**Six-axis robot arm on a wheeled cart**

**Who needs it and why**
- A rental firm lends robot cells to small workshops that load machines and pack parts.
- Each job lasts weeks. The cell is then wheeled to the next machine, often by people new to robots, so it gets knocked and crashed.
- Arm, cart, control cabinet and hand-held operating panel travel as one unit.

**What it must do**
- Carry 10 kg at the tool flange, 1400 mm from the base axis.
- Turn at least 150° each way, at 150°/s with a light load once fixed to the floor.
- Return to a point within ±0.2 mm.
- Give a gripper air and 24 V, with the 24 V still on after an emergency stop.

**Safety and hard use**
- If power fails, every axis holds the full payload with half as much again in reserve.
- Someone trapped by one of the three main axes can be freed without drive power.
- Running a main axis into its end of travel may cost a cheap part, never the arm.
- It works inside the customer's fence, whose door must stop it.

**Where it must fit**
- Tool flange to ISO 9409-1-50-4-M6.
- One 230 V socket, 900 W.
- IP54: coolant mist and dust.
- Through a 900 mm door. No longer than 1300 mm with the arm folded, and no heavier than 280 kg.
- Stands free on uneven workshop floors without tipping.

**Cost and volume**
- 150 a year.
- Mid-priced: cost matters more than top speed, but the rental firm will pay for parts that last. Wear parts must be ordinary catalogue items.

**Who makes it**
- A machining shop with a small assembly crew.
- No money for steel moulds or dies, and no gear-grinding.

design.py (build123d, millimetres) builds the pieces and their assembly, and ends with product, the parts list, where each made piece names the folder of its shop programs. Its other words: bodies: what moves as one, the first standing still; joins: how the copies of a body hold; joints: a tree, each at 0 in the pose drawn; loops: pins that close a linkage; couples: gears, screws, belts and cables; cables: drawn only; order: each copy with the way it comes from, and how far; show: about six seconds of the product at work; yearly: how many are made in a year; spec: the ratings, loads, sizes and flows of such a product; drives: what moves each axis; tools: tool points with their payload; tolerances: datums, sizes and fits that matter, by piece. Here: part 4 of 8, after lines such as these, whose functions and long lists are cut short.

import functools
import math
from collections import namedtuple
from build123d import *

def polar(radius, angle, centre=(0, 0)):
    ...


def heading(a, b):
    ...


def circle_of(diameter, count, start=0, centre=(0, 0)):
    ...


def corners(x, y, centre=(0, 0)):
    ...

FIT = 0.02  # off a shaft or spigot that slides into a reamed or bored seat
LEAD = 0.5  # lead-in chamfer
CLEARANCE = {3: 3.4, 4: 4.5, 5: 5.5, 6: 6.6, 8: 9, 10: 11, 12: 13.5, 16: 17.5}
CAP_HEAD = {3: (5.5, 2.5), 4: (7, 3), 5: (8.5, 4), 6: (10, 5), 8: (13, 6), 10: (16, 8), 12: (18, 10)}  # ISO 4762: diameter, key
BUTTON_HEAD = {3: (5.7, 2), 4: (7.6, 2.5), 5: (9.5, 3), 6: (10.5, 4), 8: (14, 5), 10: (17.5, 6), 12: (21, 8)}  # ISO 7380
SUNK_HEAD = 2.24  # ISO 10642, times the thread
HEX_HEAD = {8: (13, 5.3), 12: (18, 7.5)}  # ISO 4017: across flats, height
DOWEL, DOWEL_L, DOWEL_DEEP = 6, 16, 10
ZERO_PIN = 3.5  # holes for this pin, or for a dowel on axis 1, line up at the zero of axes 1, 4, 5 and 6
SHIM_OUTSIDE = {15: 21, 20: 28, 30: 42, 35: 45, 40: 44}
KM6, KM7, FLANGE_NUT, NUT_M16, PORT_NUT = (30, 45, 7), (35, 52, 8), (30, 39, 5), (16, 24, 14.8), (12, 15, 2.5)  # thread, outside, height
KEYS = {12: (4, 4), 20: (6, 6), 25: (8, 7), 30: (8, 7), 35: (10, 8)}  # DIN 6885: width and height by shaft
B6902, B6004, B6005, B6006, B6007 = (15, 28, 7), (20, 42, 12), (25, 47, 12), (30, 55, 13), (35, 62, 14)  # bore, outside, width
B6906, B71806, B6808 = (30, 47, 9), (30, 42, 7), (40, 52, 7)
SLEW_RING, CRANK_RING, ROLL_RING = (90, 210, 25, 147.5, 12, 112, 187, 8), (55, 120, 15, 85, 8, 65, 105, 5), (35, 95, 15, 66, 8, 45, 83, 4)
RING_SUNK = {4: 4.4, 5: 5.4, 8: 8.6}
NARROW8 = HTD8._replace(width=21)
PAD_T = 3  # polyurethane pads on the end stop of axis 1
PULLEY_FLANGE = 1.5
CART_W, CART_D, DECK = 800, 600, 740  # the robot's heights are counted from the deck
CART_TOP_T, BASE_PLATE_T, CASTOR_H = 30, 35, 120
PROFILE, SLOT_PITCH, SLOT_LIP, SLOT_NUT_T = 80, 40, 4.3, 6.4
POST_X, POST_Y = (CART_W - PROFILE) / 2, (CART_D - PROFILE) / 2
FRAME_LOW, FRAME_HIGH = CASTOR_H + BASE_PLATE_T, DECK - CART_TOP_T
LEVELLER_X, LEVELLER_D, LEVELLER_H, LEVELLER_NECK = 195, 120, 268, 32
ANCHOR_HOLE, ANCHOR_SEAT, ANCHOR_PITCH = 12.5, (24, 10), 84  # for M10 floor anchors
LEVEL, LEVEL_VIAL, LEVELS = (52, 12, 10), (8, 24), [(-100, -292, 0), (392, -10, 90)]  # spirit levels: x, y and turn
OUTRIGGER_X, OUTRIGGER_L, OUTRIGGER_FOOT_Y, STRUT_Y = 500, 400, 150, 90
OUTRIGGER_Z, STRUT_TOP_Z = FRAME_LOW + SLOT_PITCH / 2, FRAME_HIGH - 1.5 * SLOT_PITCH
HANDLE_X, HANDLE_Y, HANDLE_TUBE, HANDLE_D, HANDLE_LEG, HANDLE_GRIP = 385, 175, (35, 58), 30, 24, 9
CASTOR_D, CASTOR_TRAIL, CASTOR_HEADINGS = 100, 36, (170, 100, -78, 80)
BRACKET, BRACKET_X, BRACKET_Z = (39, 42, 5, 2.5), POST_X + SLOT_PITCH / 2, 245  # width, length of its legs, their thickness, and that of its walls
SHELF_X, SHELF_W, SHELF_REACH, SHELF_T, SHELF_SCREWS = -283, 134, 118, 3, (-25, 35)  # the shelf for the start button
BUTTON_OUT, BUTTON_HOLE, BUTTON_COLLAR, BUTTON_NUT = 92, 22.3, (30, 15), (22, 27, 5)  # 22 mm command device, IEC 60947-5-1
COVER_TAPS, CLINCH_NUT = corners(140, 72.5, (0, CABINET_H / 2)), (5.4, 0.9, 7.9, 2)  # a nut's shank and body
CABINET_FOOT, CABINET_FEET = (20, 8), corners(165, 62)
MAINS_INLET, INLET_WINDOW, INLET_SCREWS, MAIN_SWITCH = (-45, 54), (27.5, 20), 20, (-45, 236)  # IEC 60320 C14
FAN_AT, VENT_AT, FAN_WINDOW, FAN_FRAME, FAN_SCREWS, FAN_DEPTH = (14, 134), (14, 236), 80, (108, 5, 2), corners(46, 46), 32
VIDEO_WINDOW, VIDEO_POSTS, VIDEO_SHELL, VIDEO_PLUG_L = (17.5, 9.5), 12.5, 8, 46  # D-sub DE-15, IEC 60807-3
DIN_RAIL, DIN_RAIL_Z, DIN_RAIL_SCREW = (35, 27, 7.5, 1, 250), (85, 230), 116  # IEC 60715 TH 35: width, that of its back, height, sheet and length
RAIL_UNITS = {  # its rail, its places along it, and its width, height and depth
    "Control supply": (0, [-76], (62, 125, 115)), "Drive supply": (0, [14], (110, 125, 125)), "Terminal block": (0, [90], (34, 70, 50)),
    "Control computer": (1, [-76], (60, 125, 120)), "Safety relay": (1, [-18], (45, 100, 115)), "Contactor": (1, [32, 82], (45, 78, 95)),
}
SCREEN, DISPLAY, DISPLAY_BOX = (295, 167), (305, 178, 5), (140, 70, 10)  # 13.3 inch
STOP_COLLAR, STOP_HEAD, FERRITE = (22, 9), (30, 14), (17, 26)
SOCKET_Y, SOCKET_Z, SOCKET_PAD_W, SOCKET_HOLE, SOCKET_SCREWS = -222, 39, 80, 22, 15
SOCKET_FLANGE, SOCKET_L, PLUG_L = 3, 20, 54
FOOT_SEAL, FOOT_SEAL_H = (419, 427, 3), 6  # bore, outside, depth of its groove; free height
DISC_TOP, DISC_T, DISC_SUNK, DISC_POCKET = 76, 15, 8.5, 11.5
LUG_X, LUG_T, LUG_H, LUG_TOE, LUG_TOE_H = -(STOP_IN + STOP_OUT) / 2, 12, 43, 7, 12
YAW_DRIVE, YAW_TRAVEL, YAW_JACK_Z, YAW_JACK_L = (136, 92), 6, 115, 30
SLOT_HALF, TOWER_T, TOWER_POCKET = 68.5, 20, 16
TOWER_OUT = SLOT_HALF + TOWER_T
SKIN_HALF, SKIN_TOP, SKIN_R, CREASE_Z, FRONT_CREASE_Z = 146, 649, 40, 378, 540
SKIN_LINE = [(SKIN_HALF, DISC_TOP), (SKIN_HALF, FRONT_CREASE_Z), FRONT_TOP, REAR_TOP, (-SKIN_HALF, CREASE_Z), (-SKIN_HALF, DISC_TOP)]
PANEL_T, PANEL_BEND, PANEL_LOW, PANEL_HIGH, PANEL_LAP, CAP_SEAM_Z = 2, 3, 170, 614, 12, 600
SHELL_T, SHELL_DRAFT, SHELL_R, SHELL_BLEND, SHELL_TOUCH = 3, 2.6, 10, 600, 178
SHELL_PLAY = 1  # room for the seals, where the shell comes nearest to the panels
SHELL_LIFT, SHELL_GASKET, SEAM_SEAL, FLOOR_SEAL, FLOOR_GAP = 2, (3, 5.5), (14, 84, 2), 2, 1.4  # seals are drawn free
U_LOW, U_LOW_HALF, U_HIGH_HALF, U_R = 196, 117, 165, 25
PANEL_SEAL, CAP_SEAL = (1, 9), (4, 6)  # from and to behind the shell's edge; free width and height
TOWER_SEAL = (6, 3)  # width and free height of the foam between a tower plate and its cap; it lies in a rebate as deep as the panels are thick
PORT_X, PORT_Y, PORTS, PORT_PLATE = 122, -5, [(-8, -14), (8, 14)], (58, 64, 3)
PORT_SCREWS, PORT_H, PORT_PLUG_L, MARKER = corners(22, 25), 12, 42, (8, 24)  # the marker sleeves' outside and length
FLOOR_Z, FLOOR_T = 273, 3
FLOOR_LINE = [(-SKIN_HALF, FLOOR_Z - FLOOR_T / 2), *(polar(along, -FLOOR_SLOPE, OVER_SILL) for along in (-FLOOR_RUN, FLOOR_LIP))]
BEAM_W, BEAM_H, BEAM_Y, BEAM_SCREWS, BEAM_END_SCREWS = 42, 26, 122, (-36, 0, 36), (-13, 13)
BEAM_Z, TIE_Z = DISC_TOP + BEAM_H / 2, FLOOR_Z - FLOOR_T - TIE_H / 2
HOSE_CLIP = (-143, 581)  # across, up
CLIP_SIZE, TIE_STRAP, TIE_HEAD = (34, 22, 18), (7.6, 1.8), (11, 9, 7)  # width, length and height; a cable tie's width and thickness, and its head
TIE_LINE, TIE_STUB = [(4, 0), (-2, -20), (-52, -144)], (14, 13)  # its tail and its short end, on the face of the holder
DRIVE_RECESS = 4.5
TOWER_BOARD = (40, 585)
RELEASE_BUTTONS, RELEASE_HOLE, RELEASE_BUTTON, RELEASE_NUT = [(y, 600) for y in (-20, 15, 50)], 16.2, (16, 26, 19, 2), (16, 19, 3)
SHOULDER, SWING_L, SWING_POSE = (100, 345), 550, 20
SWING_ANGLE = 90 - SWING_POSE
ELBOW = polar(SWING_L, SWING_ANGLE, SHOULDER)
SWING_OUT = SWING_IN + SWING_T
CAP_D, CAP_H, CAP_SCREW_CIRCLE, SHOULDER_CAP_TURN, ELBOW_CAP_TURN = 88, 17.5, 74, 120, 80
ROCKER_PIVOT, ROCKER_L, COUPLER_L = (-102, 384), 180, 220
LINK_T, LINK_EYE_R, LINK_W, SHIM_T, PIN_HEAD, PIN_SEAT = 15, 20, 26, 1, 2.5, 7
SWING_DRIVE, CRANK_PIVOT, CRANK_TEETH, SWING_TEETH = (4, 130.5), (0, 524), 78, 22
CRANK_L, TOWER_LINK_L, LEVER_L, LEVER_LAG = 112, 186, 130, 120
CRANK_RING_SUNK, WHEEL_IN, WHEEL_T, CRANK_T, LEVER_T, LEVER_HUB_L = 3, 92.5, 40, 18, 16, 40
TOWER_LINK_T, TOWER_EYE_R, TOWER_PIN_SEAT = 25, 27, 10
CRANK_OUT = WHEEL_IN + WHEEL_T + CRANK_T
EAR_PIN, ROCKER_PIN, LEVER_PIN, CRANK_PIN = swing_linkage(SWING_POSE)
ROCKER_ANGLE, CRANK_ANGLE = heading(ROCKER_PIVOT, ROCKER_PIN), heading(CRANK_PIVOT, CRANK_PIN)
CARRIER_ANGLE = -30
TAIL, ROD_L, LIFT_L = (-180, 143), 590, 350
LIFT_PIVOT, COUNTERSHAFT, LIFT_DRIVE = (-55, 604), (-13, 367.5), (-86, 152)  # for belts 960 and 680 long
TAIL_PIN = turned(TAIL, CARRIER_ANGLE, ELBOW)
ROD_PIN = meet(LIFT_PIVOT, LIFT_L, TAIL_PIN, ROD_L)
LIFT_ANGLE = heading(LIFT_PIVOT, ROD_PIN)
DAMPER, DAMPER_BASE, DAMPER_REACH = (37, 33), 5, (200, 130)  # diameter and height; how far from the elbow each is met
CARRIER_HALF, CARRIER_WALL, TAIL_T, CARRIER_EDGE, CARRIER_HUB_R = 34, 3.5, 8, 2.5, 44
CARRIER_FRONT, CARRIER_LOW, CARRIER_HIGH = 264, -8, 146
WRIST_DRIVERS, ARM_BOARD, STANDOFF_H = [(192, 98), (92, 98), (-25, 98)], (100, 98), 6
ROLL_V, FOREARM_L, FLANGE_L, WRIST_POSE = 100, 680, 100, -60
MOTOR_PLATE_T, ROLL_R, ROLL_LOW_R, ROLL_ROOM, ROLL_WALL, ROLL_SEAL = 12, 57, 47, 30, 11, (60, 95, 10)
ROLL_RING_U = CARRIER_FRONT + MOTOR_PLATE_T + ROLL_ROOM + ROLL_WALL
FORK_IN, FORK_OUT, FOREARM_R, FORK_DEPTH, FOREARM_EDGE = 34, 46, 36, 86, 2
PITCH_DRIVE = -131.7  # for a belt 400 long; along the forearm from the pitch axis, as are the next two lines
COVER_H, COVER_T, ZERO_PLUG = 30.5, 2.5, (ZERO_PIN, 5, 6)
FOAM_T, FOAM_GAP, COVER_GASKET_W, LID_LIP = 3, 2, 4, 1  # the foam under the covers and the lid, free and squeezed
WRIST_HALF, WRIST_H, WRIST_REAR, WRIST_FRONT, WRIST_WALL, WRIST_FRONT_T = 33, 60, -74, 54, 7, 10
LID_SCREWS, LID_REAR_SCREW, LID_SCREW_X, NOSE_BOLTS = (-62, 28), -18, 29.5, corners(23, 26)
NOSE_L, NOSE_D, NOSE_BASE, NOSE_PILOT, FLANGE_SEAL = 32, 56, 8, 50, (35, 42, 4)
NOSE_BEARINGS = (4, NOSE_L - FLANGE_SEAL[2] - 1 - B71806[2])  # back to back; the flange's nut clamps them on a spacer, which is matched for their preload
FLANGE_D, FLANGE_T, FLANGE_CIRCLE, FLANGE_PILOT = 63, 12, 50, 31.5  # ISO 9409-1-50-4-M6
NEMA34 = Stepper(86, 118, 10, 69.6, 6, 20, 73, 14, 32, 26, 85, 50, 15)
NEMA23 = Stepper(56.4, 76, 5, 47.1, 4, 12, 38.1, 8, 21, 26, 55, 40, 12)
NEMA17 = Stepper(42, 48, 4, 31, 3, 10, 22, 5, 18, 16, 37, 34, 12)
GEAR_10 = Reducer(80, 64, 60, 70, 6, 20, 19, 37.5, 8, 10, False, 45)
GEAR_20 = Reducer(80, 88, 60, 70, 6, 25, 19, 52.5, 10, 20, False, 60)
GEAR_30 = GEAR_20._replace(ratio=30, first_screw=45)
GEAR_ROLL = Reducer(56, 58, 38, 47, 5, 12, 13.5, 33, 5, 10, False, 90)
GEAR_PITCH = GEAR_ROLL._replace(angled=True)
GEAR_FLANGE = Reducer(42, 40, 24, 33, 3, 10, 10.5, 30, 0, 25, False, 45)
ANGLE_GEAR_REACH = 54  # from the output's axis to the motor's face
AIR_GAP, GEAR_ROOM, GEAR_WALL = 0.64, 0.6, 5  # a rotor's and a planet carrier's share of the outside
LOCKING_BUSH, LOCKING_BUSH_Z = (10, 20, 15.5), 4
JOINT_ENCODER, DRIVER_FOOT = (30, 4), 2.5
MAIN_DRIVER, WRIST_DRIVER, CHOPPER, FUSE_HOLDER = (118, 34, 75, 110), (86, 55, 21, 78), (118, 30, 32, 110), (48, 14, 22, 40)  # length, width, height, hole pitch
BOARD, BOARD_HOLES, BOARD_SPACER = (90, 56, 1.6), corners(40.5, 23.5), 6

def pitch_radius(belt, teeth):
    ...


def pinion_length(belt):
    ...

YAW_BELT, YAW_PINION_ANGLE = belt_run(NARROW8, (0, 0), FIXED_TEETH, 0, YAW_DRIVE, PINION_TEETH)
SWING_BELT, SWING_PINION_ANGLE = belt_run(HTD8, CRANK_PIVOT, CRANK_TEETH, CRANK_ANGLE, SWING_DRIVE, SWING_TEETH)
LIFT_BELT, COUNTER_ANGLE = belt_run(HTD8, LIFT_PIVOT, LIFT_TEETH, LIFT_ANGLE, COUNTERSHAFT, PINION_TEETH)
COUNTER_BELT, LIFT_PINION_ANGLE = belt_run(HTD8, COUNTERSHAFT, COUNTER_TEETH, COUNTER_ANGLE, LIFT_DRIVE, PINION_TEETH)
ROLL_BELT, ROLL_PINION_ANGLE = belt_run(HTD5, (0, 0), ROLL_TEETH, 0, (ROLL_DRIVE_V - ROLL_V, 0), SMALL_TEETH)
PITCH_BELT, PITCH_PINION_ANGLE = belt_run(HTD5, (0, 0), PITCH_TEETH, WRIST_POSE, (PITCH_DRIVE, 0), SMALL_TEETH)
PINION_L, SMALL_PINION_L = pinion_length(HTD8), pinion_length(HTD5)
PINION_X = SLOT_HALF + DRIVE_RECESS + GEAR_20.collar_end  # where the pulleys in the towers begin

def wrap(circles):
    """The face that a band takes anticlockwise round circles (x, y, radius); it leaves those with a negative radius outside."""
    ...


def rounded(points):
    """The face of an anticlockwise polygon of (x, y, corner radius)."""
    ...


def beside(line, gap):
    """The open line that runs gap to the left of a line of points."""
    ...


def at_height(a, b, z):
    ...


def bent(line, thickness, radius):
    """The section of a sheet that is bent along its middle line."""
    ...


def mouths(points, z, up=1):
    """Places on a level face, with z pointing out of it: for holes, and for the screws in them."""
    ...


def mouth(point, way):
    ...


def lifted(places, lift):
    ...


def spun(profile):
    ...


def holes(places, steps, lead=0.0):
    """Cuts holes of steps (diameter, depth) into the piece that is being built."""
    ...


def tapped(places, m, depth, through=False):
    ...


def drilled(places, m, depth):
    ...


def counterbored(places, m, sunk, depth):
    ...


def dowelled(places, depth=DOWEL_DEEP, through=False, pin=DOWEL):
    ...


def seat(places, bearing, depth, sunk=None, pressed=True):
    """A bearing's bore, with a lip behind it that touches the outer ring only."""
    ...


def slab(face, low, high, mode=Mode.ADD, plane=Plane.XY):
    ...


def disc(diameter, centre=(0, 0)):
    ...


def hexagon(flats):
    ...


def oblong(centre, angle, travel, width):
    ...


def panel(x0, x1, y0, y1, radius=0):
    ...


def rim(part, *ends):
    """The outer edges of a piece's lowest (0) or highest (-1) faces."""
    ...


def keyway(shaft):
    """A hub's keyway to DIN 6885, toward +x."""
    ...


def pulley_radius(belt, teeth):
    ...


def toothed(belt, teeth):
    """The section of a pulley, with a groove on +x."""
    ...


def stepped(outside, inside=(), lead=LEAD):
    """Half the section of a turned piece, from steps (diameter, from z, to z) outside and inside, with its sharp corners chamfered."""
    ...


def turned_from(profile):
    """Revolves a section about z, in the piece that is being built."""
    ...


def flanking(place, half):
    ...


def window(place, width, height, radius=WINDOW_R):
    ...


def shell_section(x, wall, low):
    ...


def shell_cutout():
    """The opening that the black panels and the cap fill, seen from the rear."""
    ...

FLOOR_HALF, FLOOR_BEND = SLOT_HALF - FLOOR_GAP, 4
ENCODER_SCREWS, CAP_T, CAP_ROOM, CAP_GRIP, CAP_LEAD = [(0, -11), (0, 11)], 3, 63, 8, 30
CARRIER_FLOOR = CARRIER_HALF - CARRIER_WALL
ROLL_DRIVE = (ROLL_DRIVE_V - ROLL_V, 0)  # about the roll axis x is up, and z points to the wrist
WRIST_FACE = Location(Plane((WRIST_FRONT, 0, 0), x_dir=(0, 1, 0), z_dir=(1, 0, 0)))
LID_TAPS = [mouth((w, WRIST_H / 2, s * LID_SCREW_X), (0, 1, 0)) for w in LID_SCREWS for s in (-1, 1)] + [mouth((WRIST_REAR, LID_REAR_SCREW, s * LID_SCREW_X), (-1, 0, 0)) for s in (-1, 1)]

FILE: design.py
def lid_layer(thickness, inset):
    """A layer on the open top and rear of the wrist body, inset from its edges."""
    h, front = WRIST_H / 2, WRIST_FRONT - inset
    section = rounded([(WRIST_REAR - thickness, inset - h, 0), (WRIST_REAR, inset - h, 0), (WRIST_REAR, h, 0), (front, h, 0), (front, h + thickness, 0), (WRIST_REAR - thickness, h + thickness, thickness)])
    return section, inset - WRIST_HALF, WRIST_HALF - inset


def make_wrist_lid():
    """A lip round its edge stands on the body, and sets the squeeze of the seal."""
    with BuildPart() as lid:
        slab(*lid_layer(FOAM_GAP + COVER_T, 0))
        slab(*lid_layer(FOAM_GAP, LID_LIP), Mode.SUBTRACT)
        drilled(lifted(LID_TAPS, FOAM_GAP + COVER_T), 3, COVER_T + 0.5)
    return lid.part


def make_lid_seal():
    """Foam strip round the wrist body's opening, drawn free."""
    with BuildPart() as seal:
        slab(*lid_layer(FOAM_T, LID_LIP))
        slab(*lid_layer(FOAM_T + 1, WRIST_WALL), Mode.SUBTRACT)
        holes(lifted(LID_TAPS, FOAM_T), [(3, FOAM_T)])
    return seal.part


FLANGE_PIN = (FLANGE_CIRCLE / 2, 0)


def make_wrist_nose():
    with BuildPart() as nose:
        slab(panel(-WRIST_H / 2, WRIST_H / 2, -WRIST_HALF, WRIST_HALF, 5), 0, NOSE_BASE)
        slab(disc(NOSE_D), NOSE_BASE, NOSE_L)
        slab(disc(NOSE_PILOT - FIT), -2, 0)
        chamfer(rim(nose, 0, -1), LEAD)
        seat(mouths([(0, 0)], NOSE_L), B71806, NOSE_L + 2, NOSE_L - NOSE_BEARINGS[1])
        seat(mouths([(0, 0)], -2, -1), B71806, NOSE_L, NOSE_BEARINGS[0] + B71806[2] + 2)
        counterbored(mouths(NOSE_BOLTS, NOSE_BASE), 4, NOSE_BASE / 2, NOSE_BASE)
        dowelled(mouths([FLANGE_PIN], NOSE_L), 4, pin=ZERO_PIN)
    return nose.part


FLANGE_TOP = FLANGE_L - WRIST_FRONT  # z = 0 lies on the wrist body's face
FLANGE_END, FLANGE_PITCH = NOSE_BEARINGS[0] - FLANGE_NUT[2] - LEAD, 1
FLANGE_RELIEF = (B71806[0] - 1.6, NOSE_BEARINGS[0] - 0.5, NOSE_BEARINGS[0] + 1.5)
FLANGE_BORE, FLANGE_SHOULDER = LOCKING_BUSH[1], NOSE_BEARINGS[1] + B71806[2]
TOOL_FLANGE = stepped([(B71806[0] - FIT, FLANGE_END, FLANGE_RELIEF[1]), FLANGE_RELIEF, (B71806[0] - FIT, FLANGE_RELIEF[2], FLANGE_SHOULDER), (FLANGE_SEAL[0], FLANGE_SHOULDER, FLANGE_TOP - FLANGE_T), (FLANGE_D, FLANGE_TOP - FLANGE_T, FLANGE_TOP)],
                      [(FLANGE_BORE, FLANGE_END, FLANGE_TOP - 6), (FLANGE_PILOT, FLANGE_TOP - 6, FLANGE_TOP)])


def make_tool_flange():
    """Face to ISO 9409-1-50-4-M6. A locking bush, tightened through the bore, grips the reducer's shaft without play."""
    with BuildPart() as flange:
        turned_from(TOOL_FLANGE)
        tapped(mouths(circle_of(FLANGE_CIRCLE, 4, 45), FLANGE_TOP), 6, FLANGE_T, through=True)
        dowelled(mouths([FLANGE_PIN], FLANGE_TOP), FLANGE_T, through=True)
    return flange.part


def make_brake_board():
    with BuildPart() as board:
        slab(panel(-BOARD[0] / 2, BOARD[0] / 2, -BOARD[1] / 2, BOARD[1] / 2), 0, BOARD[2])
        holes(mouths(BOARD_HOLES, BOARD[2]), [(3.2, BOARD[2])])
    return board.part


# ---------------------------------------------------------------- bought parts, modelled simply


@functools.cache
def make_screw(standard, m, length):
    r, shank = m / 2, [(0, -length), (m / 2 - 0.6, -length), (m / 2, 0.6 - length)]
    if standard == "ISO4762":
        (head, key), top = CAP_HEAD[m], m
        section = [(r, 0), (head / 2, 0), (head / 2, 0.9 * m), (head / 2 - 0.09 * m, top)]
    elif standard == "ISO7380":
        (head, key), top = BUTTON_HEAD[m], 0.55 * m
        section = [(r, 0), (head / 2, 0), (head / 2, 0.15 * top), (0.45 * head, 0.4 * top), (0.7 * key, top)]
    elif standard == "ISO4017":
        key, top = 0, 0
        section = [(r, 0)]
    elif standard == "ISO4026":
        key, top = m / 2, 0
        section = [(r, -0.6), (r - 0.6, 0)]
    else:
        key, top = BUTTON_HEAD[m][1], 0
        section = [(r, r - SUNK_HEAD * r), (SUNK_HEAD * r, 0)]
    with BuildPart() as screw:
        turned_from(shank + section + [(0, top)])
        if key:
            slab(hexagon(key), top - 0.45 * m, top, Mode.SUBTRACT)
        else:
            slab(hexagon(HEX_HEAD[m][0]), 0, HEX_HEAD[m][1])
    return screw.part


@functools.cache
def make_ring(bore, outside, length):
    """A washer, shim, sleeve or seal."""
    with BuildPart() as ring:
        slab(disc(outside) - disc(bore) if bore else disc(outside), 0, length)
    return ring.part


def make_shim(bearing):
    return make_ring(bearing[0] + 0.1, SHIM_OUTSIDE[bearing[0]], SHIM_T)


def make_dowel(diameter=DOWEL, length=DOWEL_L):
    with BuildPart() as dowel:
        turned_from(stepped([(diameter, 0, length)], lead=0.6))
    return dowel.part


def make_pad(length, width, thickness=PAD_T):
    """A buffer, strip or label that is stuck on z = 0."""
    with BuildPart() as pad:
        slab(panel(-length / 2, length / 2, -width / 2, width / 2), 0, thickness)
    return pad.part


def make_damper():
    """A hollow barrel of elastomer, screwed on through its base."""
    r, height = DAMPER[0] / 2, DAMPER[1]
    with BuildPart() as damper:
        with BuildSketch(Plane.XZ):
            with BuildLine():
                ThreePointArc((r - 5, 0), (r, height / 2), (r - 5, height))
                Polyline((r - 5, height), (r - 11, height), (r - 8, height / 2), (r - 11, DAMPER_BASE), (CLEARANCE[6] / 2, DAMPER_BASE), (CLEARANCE[6] / 2, 0), (r - 5, 0))
            make_face()
        revolve(axis=Axis.Z)
    return damper.part


def make_hole_plug(hole, length, head):
    with BuildPart() as plug:
        turned_from(stepped([(hole + 0.2, -length, 0), (head, 0, 1)], lead=0.3))
    return plug.part


def make_locking_bush():
    bore, outside, length = LOCKING_BUSH
    with BuildPart() as bush:
        turned_from(stepped([(outside + 2 * FIT, 0, length)], [(bore - 2 * FIT, 0, length)], 0.3))
        for point in circle_of((bore + outside) / 2, 4):
            slab(disc(4.4, point), length, length + 2.5)
    return bush.part


def make_key(shaft, length):
    width, height = KEYS[shaft]
    with BuildPart() as key:
        slab(oblong((0, 0), 0, length - width, width), 0, height)
    return key.part


def make_nut(m, flats, height):
    with BuildPart() as nut:
        slab(hexagon(flats) - disc(m), 0, height)
    return nut.part


def make_shaft_nut(m, outside, height):
    with BuildPart() as nut:
        turned_from([(m / 2, 0), (m / 2 + 4, 0), (outside / 2, 2), (outside / 2, height), (m / 2, height)])
        with PolarLocations(outside / 2, 4):
            Box(4, 5, 2 * height, mode=Mode.SUBTRACT)
    return nut.part


def make_standoff(m, length):
    with BuildPart() as standoff:
        slab(hexagon(CAP_HEAD[m][0]), 0, length)
        slab(disc(m), -2 * m, 0)
        holes(mouths([(0, 0)], length), [(m, min(length - 1, 2 * m))])
    return standoff.part


def make_slot_nut():
    """Its shoulders lie on z = 0, and the groove runs along x."""
    with BuildPart() as nut:
        half = [(4.35, -SLOT_NUT_T), (6.75, -4), (6.75, 0), (3.9, 0), (3.9, 1.2)]
        slab(Face(Wire.make_polygon(half + [(-y, z) for y, z in half[::-1]])), -8, 14, plane=Plane.YZ)
        holes(mouths([(0, 0)], 1.2), [(8, SLOT_NUT_T + 1.2)])
    return nut.part


def ring_edges(bearing):
    """Outside of a ball bearing's inner ring, and inside of its outer ring."""
    wall = 0.32 * (bearing[1] - bearing[0])
    return bearing[0] + wall, bearing[1] - wall


def make_inner_ring(bearing):
    return make_ring(bearing[0], ring_edges(bearing)[0], bearing[2])


def make_outer_ring(bearing):
    (inner, outer), width = ring_edges(bearing), bearing[2]
    with BuildPart() as ring:
        turned_from(stepped([(bearing[1], 0, width)], [(outer, 0, 0.3), (inner + 0.1, 0.3, width - 0.3), (outer, width - 0.3, width)], 0.3))
    return ring.part


def roller_track(ring, gap):
    r, middle, roller = ring[3] / 2 + gap, ring[2] / 2, 0.28 * ring[2]
    return [(r, 0), (r, middle - roller), (r + roller, middle), (r, middle + roller), (r, ring[2])]


def make_roller_inner_ring(ring):
    with BuildPart() as inner:
        turned_from([(ring[0] / 2, 0), *roller_track(ring, -0.05), (ring[0] / 2, ring[2])])
        holes(mouths(circle_of(ring[5], ring[4]), ring[2]), [(ring[7], ring[2])])
    return inner.part


def make_roller_outer_ring(ring):
    with BuildPart() as outer:
        turned_from([(ring[1] / 2, 0), *roller_track(ring, 0.05), (ring[1] / 2, ring[2])])
        counterbored(mouths(circle_of(ring[6], ring[4]), ring[2]), ring[7], RING_SUNK[ring[7]], ring[2])
    return outer.part


def make_belt(run):
    """The wheel turns about z, the pinion about x = span."""
    form, big, small, span, first = run
    lean = math.asin((big - small) / span)
    wrap_l, straight, small_l = big * (math.pi + 2 * lean), span * math.cos(lean), small * (math.pi - 2 * lean)
    length, tilt = wrap_l + small_l + 2 * straight, math.degrees(lean)

    def point(along, inward):
        along %= length
        if along < wrap_l + straight:
            on_wheel = polar(big - inward, 270 + tilt - math.degrees(min(along, wrap_l) / big))
            return polar(max(along - wrap_l, 0), -tilt, on_wheel)
        along -= wrap_l + straight
        on_pinion = polar(small - inward, 90 - tilt - math.degrees(min(along, small_l) / small), (span, 0))
        return polar(max(along - small_l, 0), 180 + tilt, on_pinion)

    land = form.land - 0.04
    crown = (0, form.land + form.height - form.tooth)
    fillet_at = (math.sqrt((form.tooth + form.fillet) ** 2 - (crown[1] - land - form.fillet) ** 2), land + form.fillet)
    inward = heading(fillet_at, crown) % 360
    flank = [polar(form.fillet, angle, fillet_at) for angle in (inward, (inward + 270) / 2, 270)]
    tooth = [*((-a, b) for a, b in flank[::-1]), (0, form.land + form.height), *flank]
    teeth = [[point(first + k * form.pitch + a, b) for a, b in tooth] for k in range(round(length / form.pitch))]
    edges = [e for a, b in zip(teeth, teeth[1:] + teeth[:1]) for e in (*(Edge.make_three_point_arc(*a[k:k + 3]) for k in (0, 2, 4)), Edge.make_line(a[-1], b[0]))]
    with BuildPart() as belt:
        slab(Face(wrap([(0, 0, big + form.back), (span, 0, small + form.back)]).outer_wire(), [Wire(edges)]), -form.width / 2, form.width / 2)
    return belt.part


def make_pinion(belt, teeth, bore, recess=0, flanges=2):
    """An end that has no flange has a lead-in, and goes into its belt's loop lengthwise."""
    length, radius, flange = pinion_length(belt), pulley_radius(belt, teeth), disc(2 * pitch_radius(belt, teeth) + 4)
    with BuildPart() as pinion:
        slab(toothed(belt, teeth), 0, length)
        for k, (end, inward) in enumerate(((0, 1), (length, -1))):
            if k < flanges:
                slab(flange, *sorted((end, end + inward * PULLEY_FLANGE)))
            else:
                add(spun([(radius + 0.5, end + inward * 2.5), (radius + 0.5, end), (radius - 2, end)]), mode=Mode.SUBTRACT)
        holes(mouths([(0, 0)], length), [(bore + 6, recess)] * bool(recess) + [(bore, length)])
        slab(keyway(bore), 0, length, Mode.SUBTRACT)
    return pinion.part


def square(side):
    return panel(-side / 2, side / 2, -side / 2, side / 2, side / 14)


def motor_holes(motor):
    return corners(motor.holes / 2, motor.holes / 2)


def make_stator(motor):
    """Its face lies on z = 0, and the shaft points up."""
    with BuildPart() as stator:
        slab(square(motor.side), -motor.length, 0)
        for x, y in motor_holes(motor):
            slab(wrap([(x, y, motor.screw + 0.5), (1.5 * x, 1.5 * y, 3.6 * motor.screw)]), -motor.length, -motor.flange, Mode.SUBTRACT)
        slab(disc(motor.pilot - FIT), 0, 2)
        drilled(mouths(motor_holes(motor), 0), motor.screw, motor.flange)
        holes(mouths([(0, 0)], 2), [(motor.shaft + 0.1, 2 + motor.flange), (AIR_GAP * motor.side + 0.3, 2 + motor.length - motor.flange), (motor.shaft + 0.1, 2 + motor.length)])
    return stator.part


def make_rotor(motor):
    front, rear = -motor.flange - 0.1, motor.flange + 0.1 - motor.length
    with BuildPart() as rotor:
        turned_from(stepped([(motor.shaft, -motor.length - motor.brake - motor.encoder_length / 2, rear), (AIR_GAP * motor.side, rear, front), (motor.shaft, front, motor.shaft_length)]))
        slab(panel(0.4 * motor.shaft, motor.shaft, -motor.shaft, motor.shaft), 3, motor.shaft_length, Mode.SUBTRACT)
    return rotor.part


def make_brake(motor):
    with BuildPart() as brake:
        turned_from(stepped([(motor.brake_d, -motor.length - motor.brake, -motor.length)], [(motor.shaft + 0.1, -motor.length - motor.brake, -motor.length)], 1.5))
    return brake.part


def make_motor_encoder(motor):
    top = -motor.length - motor.brake
    with BuildPart() as encoder:
        turned_from(stepped([(motor.encoder, top - motor.encoder_length, top)], lead=1))
        holes(mouths([(0, 0)], top), [(motor.shaft + 1, motor.encoder_length / 2 + 1)])
    return encoder.part


def motor_face(gear):
    """Where the motor sits on a reducer, whose own face lies on z = 0."""
    return Pos(-ANGLE_GEAR_REACH, 0, -gear.length / 2) * Rot(0, 90, 0) if gear.angled else Pos(0, 0, -gear.length)


def sun_length(gear, motor):
    return ANGLE_GEAR_REACH - GEAR_ROOM * gear.diameter / 2 - 0.5 if gear.angled else motor.shaft_length + 4


def reducer_taps(gear, motor):
    """Mouth, thread and depth of the holes for the screws that hold it, and for its motor's."""
    return ([(at, gear.screw, 2 * gear.screw + 1) for at in mouths(circle_of(gear.circle, 4, gear.first_screw), 0)]
            + [(motor_face(gear) * at, motor.screw, 2 * motor.screw + 1) for at in mouths(motor_holes(motor), 0, -1)])


def make_reducer_housing(gear, motor):
    room = GEAR_ROOM * gear.diameter + 0.2
    with BuildPart() as housing:
        if gear.angled:
            slab(panel(-ANGLE_GEAR_REACH, gear.diameter / 2, -gear.diameter / 2, gear.diameter / 2, 2), -gear.length, 0)
        else:
            slab(disc(gear.diameter), -gear.length, 0)
            slab(square(motor.side), -gear.length, 3 * motor.screw - gear.length)
        slab(disc(gear.pilot - FIT), 0, 2.5)
        holes(mouths([(0, 0)], 2.5), [(gear.shaft + 5.1, 2.5 + GEAR_WALL), (room, 2.5 + gear.length - GEAR_WALL)])
        holes([motor_face(gear) * Rot(180, 0, 0)], [(motor.pilot, 3), (motor.shaft + 12, sun_length(gear, motor) + 4)])
        for at, m, depth in reducer_taps(gear, motor):
            holes([at], [(m, depth)])
    return housing.part


def make_reducer_sun(gear, motor):
    """The input, whose bore takes the flat of the motor's shaft; drawn on the motor's face."""
    with BuildPart() as sun:
        slab(disc(motor.shaft + 11.8), 3, sun_length(gear, motor))
        slab(disc(motor.shaft) - panel(0.4 * motor.shaft, motor.shaft, -motor.shaft, motor.shaft), 3, motor.shaft_length + 1, Mode.SUBTRACT)
    return sun.part


def make_reducer_output(gear, motor):
    rear = GEAR_WALL + 0.1 - gear.length if gear.angled else sun_length(gear, motor) + 0.5 - gear.length
    shaft = gear.shaft + (FIT if gear.end_screw else -FIT)  # a pinion is drawn onto it, tight and over a key, by the end screw
    with BuildPart() as output:
        turned_from(stepped([(GEAR_ROOM * gear.diameter, rear, -GEAR_WALL - 0.1), (gear.shaft + 5, -GEAR_WALL - 0.1, gear.collar_end), (shaft, gear.collar_end, gear.shaft_end)], lead=0.3))
        if gear.end_screw:
            width, height = KEYS[gear.shaft]
            slab(oblong((0, (gear.collar_end + gear.shaft_end) / 2), 90, gear.shaft_end - gear.collar_end - width - 3, width - FIT), 0, gear.shaft / 2 + 0.4 * height, plane=Plane.YZ)
            holes(mouths([(0, 0)], gear.shaft_end), [(gear.end_screw, 2.4 * gear.end_screw)])
    return output.part


def make_driver(sizes, m):
    """A closed-loop stepper driver with its fins and its row of plugs."""
    length, width, height, pitch = sizes
    case = pitch / 2 - m - 1
    with BuildPart() as driver:
        slab(panel(-length / 2, length / 2, -width / 2, width / 2, 2), 0, DRIVER_FOOT)
        slab(panel(-case, case, -width / 2, width / 2, 1), 0, height - 8)
        slab(panel(4 - case, case - 4, 2 - width / 2, 11 - width / 2), 0, height)
        for k in range(3):
            slab(panel(-case, case, width / 2 - 3 - 5 * k, width / 2 - 1 - 5 * k), 0, height)
        drilled(mouths([(-pitch / 2, 0), (pitch / 2, 0)], DRIVER_FOOT), m, DRIVER_FOOT)
    return driver.part


def make_fuse_holder():
    length, width, height, pitch = FUSE_HOLDER
    with BuildPart() as holder:
        slab(panel(-length / 2, length / 2, -width / 2, width / 2, 2), 0, DRIVER_FOOT)
        slab(panel(5 - pitch / 2, pitch / 2 - 5, -width / 2, width / 2, 1), 0, height)
        drilled(mouths([(-pitch / 2, 0), (pitch / 2, 0)], DRIVER_FOOT), 3, DRIVER_FOOT)
    return holder.part


def make_joint_encoder():
    with BuildPart() as encoder:
        slab(disc(JOINT_ENCODER[0]), -JOINT_ENCODER[1], 0)
        holes(mouths(ENCODER_SCREWS, 0), [(3, JOINT_ENCODER[1])])
    return encoder.part


def make_panel_seal(end):
    """A flap that fills the wedge between the front (1) or rear (-1) panel and the drafted shells, up to the caps' seals; drawn as it lies."""
    edge = shell_cutout()[1:3]
    sides = [[(s * x, z, r) for s in (-1, 1) for x, z, r in [(at_height(*edge, PANEL_HIGH)[0] + lap, PANEL_HIGH, 0), (U_LOW_HALF + lap, U_LOW - lap, U_R + lap)][::-s]] for lap in PANEL_SEAL]
    with BuildPart() as seal:
        loft([Plane.YZ.offset(x) * shell_section(abs(x), SHELL_T, DISC_TOP) for x in (-U_HIGH_HALF - 5, 0, U_HIGH_HALF + 5)], ruled=True)
        slab(shell_section(SHELL_TOUCH, SHELL_T + SHELL_PLAY, 0), -200, 200, Mode.SUBTRACT, Plane.YZ)
        slab(rounded(sides[1] + sides[0][::-1]), *sorted((0, -200 * end)), Mode.INTERSECT, Plane.XZ)
    return seal.part


def make_cap_seal():
    """Foam between a cap's edge and the shell, drawn free."""
    line = beside(SKIN_LINE, -SHELL_PLAY)
    ends = [at_height(*line[k:k + 2], PANEL_HIGH - 0.5) for k in (3, 1)]
    with BuildPart() as seal:
        slab(bent([ends[0], line[3], line[2], ends[1]], CAP_SEAL[1], SKIN_R + SHELL_PLAY - CAP_SEAL[1] / 2), -CAP_SEAL[0] / 2, CAP_SEAL[0] / 2, plane=Plane.YZ)
    return seal.part


def make_tower_seal():
    """Foam in the rebate of a tower plate, from one panel's top edge to the other's; drawn free."""
    (width, height), line = TOWER_SEAL, beside(SKIN_LINE, PANEL_T - TOWER_SEAL[1] / 2)
    ends = [at_height(*line[k:k + 2], PANEL_HIGH - 0.5) for k in (3, 1)]
    with BuildPart() as seal:
        slab(bent([ends[0], line[3], line[2], ends[1]], height, SKIN_R - PANEL_T), -width / 2, width / 2, plane=Plane.YZ)
    return seal.part


def make_floor_seal():
    with BuildPart() as seal:
        slab(bent(FLOOR_LINE, FLOOR_T, FLOOR_BEND), -FLOOR_SEAL / 2, FLOOR_SEAL / 2, plane=Plane.YZ)
    return seal.part


def make_bush(sizes):
    bore, outside, length, flange = sizes
    with BuildPart() as bush:
        turned_from(stepped([(outside, 1 - length, 0), (flange, 0, 1)], [(bore, 1 - length, 1)], 0.3))
    return bush.part

def make_foot_seal():
    """Drawn free: the disc bends its lip down by 1."""
    inner, outer, top = FOOT_SEAL[0] / 2, FOOT_SEAL[1] / 2, FOOT_SEAL_H
    with BuildPart() as seal:
        turned_from([(inner, 0), (outer, 0), (outer, FOOT_SEAL[2] - 0.5), (inner + 1.5, FOOT_SEAL[2]), (outer, top - 0.4), (outer - 0.6, top), (inner, FOOT_SEAL[2] + 0.4)])
    return seal.part


def make_grommet(sizes, leads, lead):
    """A membrane, whose holes are drawn as the leads stretch them, on a skirt that snaps in behind the wall."""
    hole, flange, lip = sizes
    with BuildPart() as grommet:
        turned_from(stepped([(hole + lip, -CARRIER_WALL - lip, -CARRIER_WALL), (hole, -CARRIER_WALL, 0), (flange, 0, lip)]))
        holes(mouths(MIDDLE, -CARRIER_WALL - lip, -1), [(hole - 4, CARRIER_WALL)])
        holes(mouths(leads, lip), [(lead, 2 * lip)])
    return grommet.part


def make_foot_socket():
    with BuildPart() as socket:
        slab(rounded([(0, -22, 5), (14, -12, 2), (14, 12, 2), (0, 22, 5), (-14, 12, 2), (-14, -12, 2)]), 0, SOCKET_FLANGE)
        slab(panel(-13, 13, -11.5, 11.5, 3), SOCKET_FLANGE, SOCKET_L)
        slab(disc(SOCKET_HOLE - 1), -6, 0)
        slab(square(18), SOCKET_L - 10, SOCKET_L, Mode.SUBTRACT)
        drilled(mouths([(0, -SOCKET_SCREWS), (0, SOCKET_SCREWS)], SOCKET_FLANGE), 3, SOCKET_FLANGE)
    return socket.part


def make_foot_plug():
    """The hood with its locking lever and gland."""
    with BuildPart() as plug:
        slab(square(18), -9, 0)
        slab(square(27), 0, PLUG_L - 22)
        slab(panel(-17, 17, -4, 15, 2), 1, 7)
        slab(hexagon(21), PLUG_L - 22, PLUG_L - 16)
        turned_from(stepped([(18, PLUG_L - 16, PLUG_L)], lead=3))
    return plug.part


def make_port():
    with BuildPart() as port:
        slab(hexagon(15), 0, 4)
        slab(disc(12), -12, PORT_H)
        holes(mouths([(0, 0)], PORT_H), [(8.4, 9)])
    return port.part


def make_start_button():
    with BuildPart() as button:
        turned_from(stepped([(BUTTON_NUT[0] - 3, -34, -16), (BUTTON_NUT[0], -16, 0), (BUTTON_COLLAR[0], 0, BUTTON_COLLAR[1])]))
    return button.part


def make_release_button():
    m, length, head, height = RELEASE_BUTTON
    with BuildPart() as button:
        turned_from(stepped([(m - 2, -length, -12), (m, -12, 0), (head, 0, height)]))
    return button.part


def make_port_plug():
    with BuildPart() as plug:
        turned_from(stepped([(8.4, -8, 0), (14.5, 0, 12), (12.5, 12, PORT_PLUG_L - 10), (8.5, PORT_PLUG_L - 10, PORT_PLUG_L)], lead=0.8))
    return plug.part


def make_hose_clip():
    width, length, height = CLIP_SIZE
    with BuildPart() as clip:
        slab(panel(-width / 2, width / 2, 0, height, 3) - panel(3 - width / 2, width / 2 - 3, 3, height - 3, 2), -length / 2, length / 2, plane=Plane.XZ)
    return clip.part


def make_cable_tie():
    """It is drawn tight round the bridge of the hose holder, and its tail is left long."""
    (width, t), (_, length, height), x = TIE_STRAP, CLIP_SIZE, TIE_LINE[0][0]
    bridge = lambda gap: panel(-length / 2 - gap, length / 2 + gap, height - 3 - gap, height + gap, gap)
    with BuildPart() as tie:
        slab(bridge(t) - bridge(0), x - width / 2, x + width / 2, plane=Plane.YZ)
        slab(panel(x - TIE_HEAD[0] / 2, x + TIE_HEAD[0] / 2, -TIE_HEAD[1] / 2, TIE_HEAD[1] / 2, 1), height, height + TIE_HEAD[2])
        slab(bent([TIE_STUB, *TIE_LINE], width, 6), height + TIE_HEAD[2] - t, height + TIE_HEAD[2])
    return tie.part


CASTOR_AXLE = (CASTOR_TRAIL, CASTOR_D / 2 - CASTOR_H)


def make_castor_fork():
    with BuildPart() as fork:
        turned_from(stepped([(52, -13, 0), (12, 0, 20)], lead=1))
        slab(wrap([(-18, -12, 4), (*CASTOR_AXLE, 12), (50, -19, 4), (22, -12, 4)]), -21, 21, plane=Plane.XZ)
        slab(rounded([(46, -20, 0), (76, -30, 0), (98, -32, 1), (98, -28, 1), (50, -14, 0)]), -21, 21, plane=Plane.XZ)  # the brake pedal
        slab(disc(CASTOR_D + 4, CASTOR_AXLE), -18, 18, Mode.SUBTRACT, Plane.XZ)
        slab(disc(8, CASTOR_AXLE), -24, 24, plane=Plane.XZ)
    return fork.part


def make_castor_wheel():
    with BuildPart() as wheel:
        slab(disc(CASTOR_D) - disc(8), -16, 16)
        fillet(rim(wheel, 0, -1), 6)
        for side in (-1, 1):
            slab(disc(CASTOR_D - 24) - disc(20), *sorted((side * 8, side * 16)), Mode.SUBTRACT)
    return wheel.part


def make_leveller_base():
    r = LEVELLER_D / 2
    with BuildPart() as base:
        turned_from([(0, 0), (r, 0), (r, 9), (r - 12, 14), (22, 20), (17, LEVELLER_NECK), (8, LEVELLER_NECK), (8, 15), (0, 15)])
        holes(mouths(circle_of(ANCHOR_PITCH, 2, 90), LEVELLER_NECK), [(ANCHOR_SEAT[0], LEVELLER_NECK - ANCHOR_SEAT[1]), (ANCHOR_HOLE, LEVELLER_NECK)])
    return base.part


def make_leveller_stud():
    with BuildPart() as stud:
        turned_from(stepped([(16, 15, LEVELLER_H)], lead=1.5))
        slab(hexagon(22), LEVELLER_NECK + 2, LEVELLER_NECK + 11)
    return stud.part


def make_level_vial():
    with BuildPart() as vial:
        slab(disc(LEVEL_VIAL[0], (0, LEVEL[2] - LEVEL_VIAL[0] / 2)), -LEVEL_VIAL[1] / 2, LEVEL_VIAL[1] / 2, plane=Plane.YZ)
    return vial.part


def make_level_holder():
    (length, width, height), (diameter, window) = LEVEL, LEVEL_VIAL
    with BuildPart() as holder:
        slab(panel(-length / 2, length / 2, -width / 2, width / 2, 3), 0, height - diameter)
        for s in (-1, 1):
            slab(panel(*sorted((s * window / 2, s * (window / 2 + 6))), -width / 2, width / 2), 0, height)
    return holder.part


def make_handle():
    with BuildPart() as handle:
        for y in (-HANDLE_Y, HANDLE_Y):
            slab(wrap([(-12, 1, 1), (12, 1, 1), (15, 20, -2), (*HANDLE_TUBE, HANDLE_D / 2 + 1), (-11, 22, 2)]), y - HANDLE_LEG / 2, y + HANDLE_LEG / 2, plane=Plane.XZ)
        slab(disc(HANDLE_D, HANDLE_TUBE), -HANDLE_Y, HANDLE_Y, plane=Plane.XZ)
        counterbored(mouths([(0, -HANDLE_Y), (0, HANDLE_Y)], HANDLE_TUBE[1]), 8, HANDLE_TUBE[1] - HANDLE_GRIP, HANDLE_TUBE[1])
    return handle.part


BRACKET_LEG_HOLE = Pos(0, -SLOT_PITCH / 2, SLOT_PITCH / 2 + 2) * Rot(90, 0, 0)


def make_bracket():
    """A ribbed cast angle, with two bosses for its cap, that takes a third outrigger: its back lies on z = 0."""
    (width, leg, t, wall), low, boss = BRACKET, -SLOT_PITCH / 2, 11
    gusset = lambda reach: rounded([(low, 0, 1), (low + reach, 0, 0), (low + reach, t, 0), (low + t, reach, 0), (low, reach, 0)])
    slope = [mouth((s * (width - boss - 1) / 2, low + (leg + t) / 2, (leg + t) / 2), (0, 1, 1)) for s in (-1, 1)]
    with BuildPart() as bracket:
        slab(gusset(leg), -width / 2, width / 2, plane=Plane.YZ)
        slab(panel(wall - width / 2, width / 2 - wall, low + t, low + leg - wall, 2), t, leg - wall, Mode.SUBTRACT)
        for s in (-1, 1):
            slab(gusset(leg - 12), *sorted((s * 8, s * 10)), plane=Plane.YZ)
        slab(gusset(12), -8, 8, plane=Plane.YZ)
        for at in slope:
            extrude(at * disc(boss), amount=leg / 2 + t, dir=-Plane(at).z_dir)
        holes(slope, [(6, 14)])
        drilled([Pos(0, 0, t), BRACKET_LEG_HOLE], 8, t)
    return bracket.part


def make_clinch_nut():
    shank, sunk, body, height = CLINCH_NUT
    with BuildPart() as nut:
        turned_from(stepped([(shank, -sunk, 0), (body, 0, height)], [(4, -sunk, height)], 0.1))
    return nut.part


def make_insert(m, outside, length):
    with BuildPart() as insert:
        slab(disc(outside) - disc(m), -length, 0)
    return insert.part


def make_rubber_foot():
    with BuildPart() as foot:
        turned_from([(0, 0), (0, -CABINET_FOOT[1]), (0.42 * CABINET_FOOT[0], -CABINET_FOOT[1]), (CABINET_FOOT[0] / 2, 0)])
    return foot.part


def make_din_rail():
    """Its back lies on z = 0, and it runs along x."""
    width, back, height, t, length = DIN_RAIL
    half = [(back / 2, 0), (back / 2, height - t), (width / 2, height - t), (width / 2, height), (back / 2 - t, height), (back / 2 - t, t)]
    with BuildPart() as rail:
        slab(Face(Wire.make_polygon(half + [(-y, z) for y, z in half[::-1]])), -length / 2, length / 2, plane=Plane.YZ)
        drilled(mouths([(-DIN_RAIL_SCREW, 0), (DIN_RAIL_SCREW, 0)], t), 4, t)
    return rail.part


def make_rail_unit(name):
    """A case with a row of terminals above and below its front, and a clip that takes the rail's lips."""
    (width, height, depth), (lips, back, rail, t, _) = RAIL_UNITS[name][2], DIN_RAIL
    with BuildPart() as unit:
        slab(panel(-width / 2, width / 2, -height / 2, height / 2, 2), rail - 4, depth - 12)
        slab(panel(-width / 2, width / 2, 14 - height / 2, height / 2 - 14, 2), depth - 12, depth)
        for across_rail, low in ((back + 1, 0), (lips, rail - t)):
            slab(panel(-width, width, -across_rail / 2, across_rail / 2), low, rail, Mode.SUBTRACT)
    return unit.part


def make_filter(depth):
    """A louvred frame with its mat; a fan stands so deep behind it."""
    frame, height, seat = FAN_FRAME
    with BuildPart() as vent:
        slab(square(frame), 0, height)
        slab(square(FAN_WINDOW - 1), -depth, 0)
        for k in range(-4, 5):
            slab(window(Pos(0, 8 * k), FAN_WINDOW - 8, 5, 1), 0, height, Mode.SUBTRACT)
        holes(mouths(MIDDLE, -depth, -1), [(FAN_WINDOW - 5, depth - 1)])
        holes(mouths(FAN_SCREWS, height), [(BUTTON_HEAD[4][0] + 1, height - seat), (CLEARANCE[4], height)])
    return vent.part


def make_mains_inlet():
    width, height = INLET_WINDOW
    with BuildPart() as inlet:
        slab(rounded([(-28, 0, 5), (-13, -12, 3), (13, -12, 3), (28, 0, 5), (13, 12, 3), (-13, 12, 3)]), 0, SOCKET_FLANGE)
        slab(window(Pos(), width - 0.5, height - 0.5), -40, 0)
        slab(window(Pos(), 23, 15.5), -14, SOCKET_FLANGE, Mode.SUBTRACT)
        drilled(flanking(Pos(0, 0, SOCKET_FLANGE), INLET_SCREWS), 3, SOCKET_FLANGE)
    return inlet.part


def make_inlet_plug():
    with BuildPart() as plug:
        slab(window(Pos(), 23, 15.5), -16, 0)
        extrude(window(Pos(), 30, 23, 5), amount=36, dir=(0, 0, 1), taper=4)
        turned_from([(0, 36), (7, 36), (5, PLUG_L), (0, PLUG_L)])
    return plug.part


def make_wall_plug():
    """CEE 7/7: its face lies on z = 0."""
    with BuildPart() as plug:
        turned_from([(0, 0), (17.5, 0), (18.5, 1), (18.5, 20), (12, 26), (9, 42), (5, PLUG_L), (0, PLUG_L)])
        for s in (-1, 1):
            slab(disc(4.8, (s * 9.5, 0)), -19, 0)
    return plug.part


def make_main_switch():
    with BuildPart() as switch:
        turned_from(stepped([(BUTTON_NUT[0] - 1, -48, -16), (BUTTON_NUT[0], -16, 0), (32, 0, 8)]))
        extrude(window(Pos(0, 0, 8), 12, 32, 4), amount=18, dir=(0, 0, 1), taper=4)
    return switch.part


def make_video_socket():
    """Its flange lies behind the wall, on z = 0."""
    with BuildPart() as socket:
        slab(window(Pos(), 31, 12.5, 1), -4, 0)
        slab(window(Pos(), VIDEO_WINDOW[0] - 0.5, VIDEO_WINDOW[1] - 0.5), -10, VIDEO_SHELL)
        slab(window(Pos(), 14, 6), 2, VIDEO_SHELL, Mode.SUBTRACT)
        holes(flanking(Pos(), VIDEO_POSTS), [(3, 4)])
    return socket.part


def make_video_plug():
    with BuildPart() as plug:
        slab(window(Pos(), 14, 6), -5.5, 0)
        slab(rounded([(-17, 0, 0), (17, 0, 0), (17, 18, 2), (7, 34, 2), (-7, 34, 2), (-17, 18, 2)]), -7.5, 7.5, plane=Plane.XZ)
        turned_from([(0, 34), (5.5, 34), (4.5, VIDEO_PLUG_L), (0, VIDEO_PLUG_L)])
        for s in (-1, 1):
            slab(disc(6, (s * VIDEO_POSTS, 0)), 16, 38)  # the thumbscrews
    return plug.part


def make_stop_button():
    with BuildPart() as button:
        turned_from(stepped([(RELEASE_BUTTON[0] - 1, -32, -12), (RELEASE_BUTTON[0], -12, 0), (STOP_COLLAR[0], 0, STOP_COLLAR[1])]))
    return button.part


def make_stop_head():
    with BuildPart() as head:
        slab(disc(STOP_HEAD[0]), 0, STOP_HEAD[1])
        fillet(rim(head, -1), 7)
        fillet(rim(head, 0), 2)
    return head.part


def make_display():
    """Its glass lies on z = 0."""
    with BuildPart() as display:
        slab(window(Pos(), *DISPLAY[:2]), -DISPLAY[2], 0)
        slab(window(Pos(), *DISPLAY_BOX[:2]), -DISPLAY[2] - DISPLAY_BOX[2], -DISPLAY[2])
    return display.part


# ---------------------------------------------------------------- where the pieces stand

BASE = Pos(0, 0, DECK)
SIDE = BASE * Location(Plane.YZ)
OVER, HALF_TURN = Rot(180, 0, 0), Rot(0, 0, 180)
ALONG_X, ALONG_Y = Rot(90, 0, 0) * Rot(0, 90, 0), Rot(90, 0, 0)  # a profile lies down, with its y up


def across(point, x=0, angle=0, way=1):
    """A place of the side view, x right of the middle, whose z points right (1) or left (-1)."""
    return SIDE * Pos(*point, x) * Rot(0, 0, angle) * Rot(0 if way > 0 else 180, 0, 0)


def both(points, z):
    """Places on the two faces of a piece, pointing out of them."""
    return mouths(points, -z, -1) + mouths(points, z)


def pair(point, x, angle=0):
    return [across(point, s * x, angle, s) for s in (-1, 1)]


def on(frames, places, lift=0):
    return [frame * at * Pos(0, 0, lift) for frame in (frames if isinstance(frames, list) else [frames]) for at in places]


def keyed(frame, shaft, heights):
    return [frame * Pos(shaft / 2 - 0.6 * KEYS[shaft][1], 0, z) * Rot(0, 90, 0) for z in heights]


MIDDLE = [(0, 0)]
SWING, CARRIER = across(SHOULDER, 0, SWING_ANGLE), across(ELBOW, 0, CARRIER_ANGLE)
ROCKERS, LIFT, COUNTER = across(ROCKER_PIVOT, 0, ROCKER_ANGLE), across(LIFT_PIVOT, 0, LIFT_ANGLE), across(COUNTERSHAFT, 0, COUNTER_ANGLE)
WHEEL = across(CRANK_PIVOT, -WHEEL_IN, CRANK_ANGLE, -1)
CRANK, CRANK_BEARING = WHEEL * Pos(0, 0, WHEEL_T), across(CRANK_PIVOT, CRANK_RING_SUNK - TOWER_OUT, 0, -1)
LEVER = ROCKERS * HALF_TURN * Pos(0, 0, LEVER_T - CRANK_OUT)
LUG = across((0, DISC_TOP - DISC_T), LUG_X)
ROLL = CARRIER * Location(Plane((0, ROLL_V, 0), x_dir=(0, 1, 0), z_dir=(1, 0, 0)))
MOTOR_PLATE, ROLL_BEARING = ROLL * Pos(0, 0, CARRIER_FRONT), ROLL * Pos(0, 0, ROLL_RING_U)
ROLL_HOUSING, ROLL_FLANGE = MOTOR_PLATE * Pos(0, 0, MOTOR_PLATE_T), ROLL_BEARING * Pos(0, 0, ROLL_RING[2])
FORK = CARRIER * Pos(FOREARM_L, ROLL_V)
WRIST = FORK * Rot(0, 0, WRIST_POSE)
NOSE = WRIST * WRIST_FACE
TOWERS, FORK_HALVES = [across((0, 0), s * SLOT_HALF) for s in (-1, 1)], [FORK * OVER, FORK]
CAPS = [across(SHOULDER, TOWER_OUT, SHOULDER_CAP_TURN), SWING * Pos(SWING_L, 0, SWING_OUT) * Rot(0, 0, ELBOW_CAP_TURN)]
BEAMS = [BASE * Pos(0, s * BEAM_Y, BEAM_Z) * Rot(0, 0, 90 - 90 * s) for s in (-1, 1)]
PORT_TOP = BASE * Pos(PORT_X, PORT_Y, SKIN_TOP + PANEL_T)
TOWER_PCB = across(TOWER_BOARD, TOWER_OUT + BOARD_SPACER)
ARM_PCB = CARRIER * Pos(*ARM_BOARD, CARRIER_FLOOR - STANDOFF_H) * OVER
SIDES = [HALF_TURN, Location()]
OUTRIGGERS = on(SIDES, [Pos(OUTRIGGER_X, 0, OUTRIGGER_Z) * ALONG_Y])
STRUTS = on(SIDES, [Pos(0, s * STRUT_Y) * ALONG_Y for s in (-1, 1)])
SHELF = Pos(SHELF_X, -CART_D / 2, FRAME_HIGH)
SHELF_SEATS = [SHELF * Pos(x, 0, -SLOT_PITCH / 2) * ALONG_Y for x in SHELF_SCREWS]
BRACKETS = [Pos(s * BRACKET_X, -CART_D / 2, BRACKET_Z) * ALONG_Y for s in (-1, 1)]
LEVELLERS = [Pos(x, y) for x, y in corners(LEVELLER_X, POST_Y) + corners(OUTRIGGER_X, OUTRIGGER_FOOT_Y)]
CASTORS = [Pos(x, y, CASTOR_H) * Rot(0, 0, a) for (x, y), a in zip(corners(POST_X, POST_Y), CASTOR_HEADINGS)]
HANDLES = on(SIDES, [Pos(HANDLE_X, 0, DECK)])
PANEL_LEAN = 90 - heading(SKIN_LINE[4], SKIN_LINE[3])
CLIP = BASE * Pos(HOSE_CLIP[0], *at_height(SKIN_LINE[4], SKIN_LINE[3], HOSE_CLIP[1])) * Rot(90 - PANEL_LEAN, 0, 0)
COUPLER_X, TOWER_LINK_X = SWING_OUT + SHIM_T + LINK_T / 2, CRANK_OUT + SHIM_T + TOWER_LINK_T / 2
LINKS = {  # middle planes, length, thickness, bearing
    "Coupler": ([across(ROCKER_PIN, s * COUPLER_X, heading(ROCKER_PIN, EAR_PIN)) for s in (-1, 1)], COUPLER_L, LINK_T, B6902),
    "Rod": ([across(ROD_PIN, 0, heading(ROD_PIN, TAIL_PIN))], ROD_L, LINK_T, B6902),
    "Tower link": ([across(CRANK_PIN, -TOWER_LINK_X, heading(CRANK_PIN, LEVER_PIN))], TOWER_LINK_L, TOWER_LINK_T, B6004),
}
DRIVES = {  # the reducer's face, reducer, motor, the angle of its shaft's key
    "Yaw": (BASE * Pos(*YAW_DRIVE, DISC_TOP) * OVER, GEAR_10, NEMA34, -YAW_PINION_ANGLE),
    "Swing": (across(SWING_DRIVE, -SLOT_HALF - DRIVE_RECESS, 0, -1), GEAR_30, NEMA34, -SWING_PINION_ANGLE),
    "Lift": (across(LIFT_DRIVE, SLOT_HALF + DRIVE_RECESS), GEAR_20, NEMA34, LIFT_PINION_ANGLE),
    "Roll": (MOTOR_PLATE * Pos(*ROLL_DRIVE), GEAR_ROLL, NEMA23, ROLL_PINION_ANGLE),
    "Pitch": (FORK * Pos(PITCH_DRIVE, 0, -FORK_IN) * OVER, GEAR_PITCH, NEMA23, -PITCH_PINION_ANGLE),
    "Flange": (NOSE * Pos(0, 0, -WRIST_FRONT_T), GEAR_FLANGE, NEMA17, 0),
}
BELT_X, SMALL_BELT_Z = PINION_X + PINION_L / 2, GEAR_ROLL.collar_end + SMALL_PINION_L / 2
BELTS = {
    "Yaw belt": (YAW_BELT, BASE * Pos(0, 0, DISC_TOP - GEAR_10.collar_end - pinion_length(NARROW8) / 2) * Rot(0, 0, heading((0, 0), YAW_DRIVE))),
    "Swing belt": (SWING_BELT, across(CRANK_PIVOT, -BELT_X, heading(CRANK_PIVOT, SWING_DRIVE))),
    "Counter belt": (COUNTER_BELT, across(COUNTERSHAFT, BELT_X, heading(COUNTERSHAFT, LIFT_DRIVE))),
    "Lift belt": (LIFT_BELT, across(LIFT_PIVOT, 0, heading(LIFT_PIVOT, COUNTERSHAFT))),
    "Roll belt": (ROLL_BELT, MOTOR_PLATE * Pos(0, 0, SMALL_BELT_Z) * HALF_TURN),
    "Pitch belt": (PITCH_BELT, FORK * Pos(0, 0, -FORK_IN - SMALL_BELT_Z) * HALF_TURN),
}
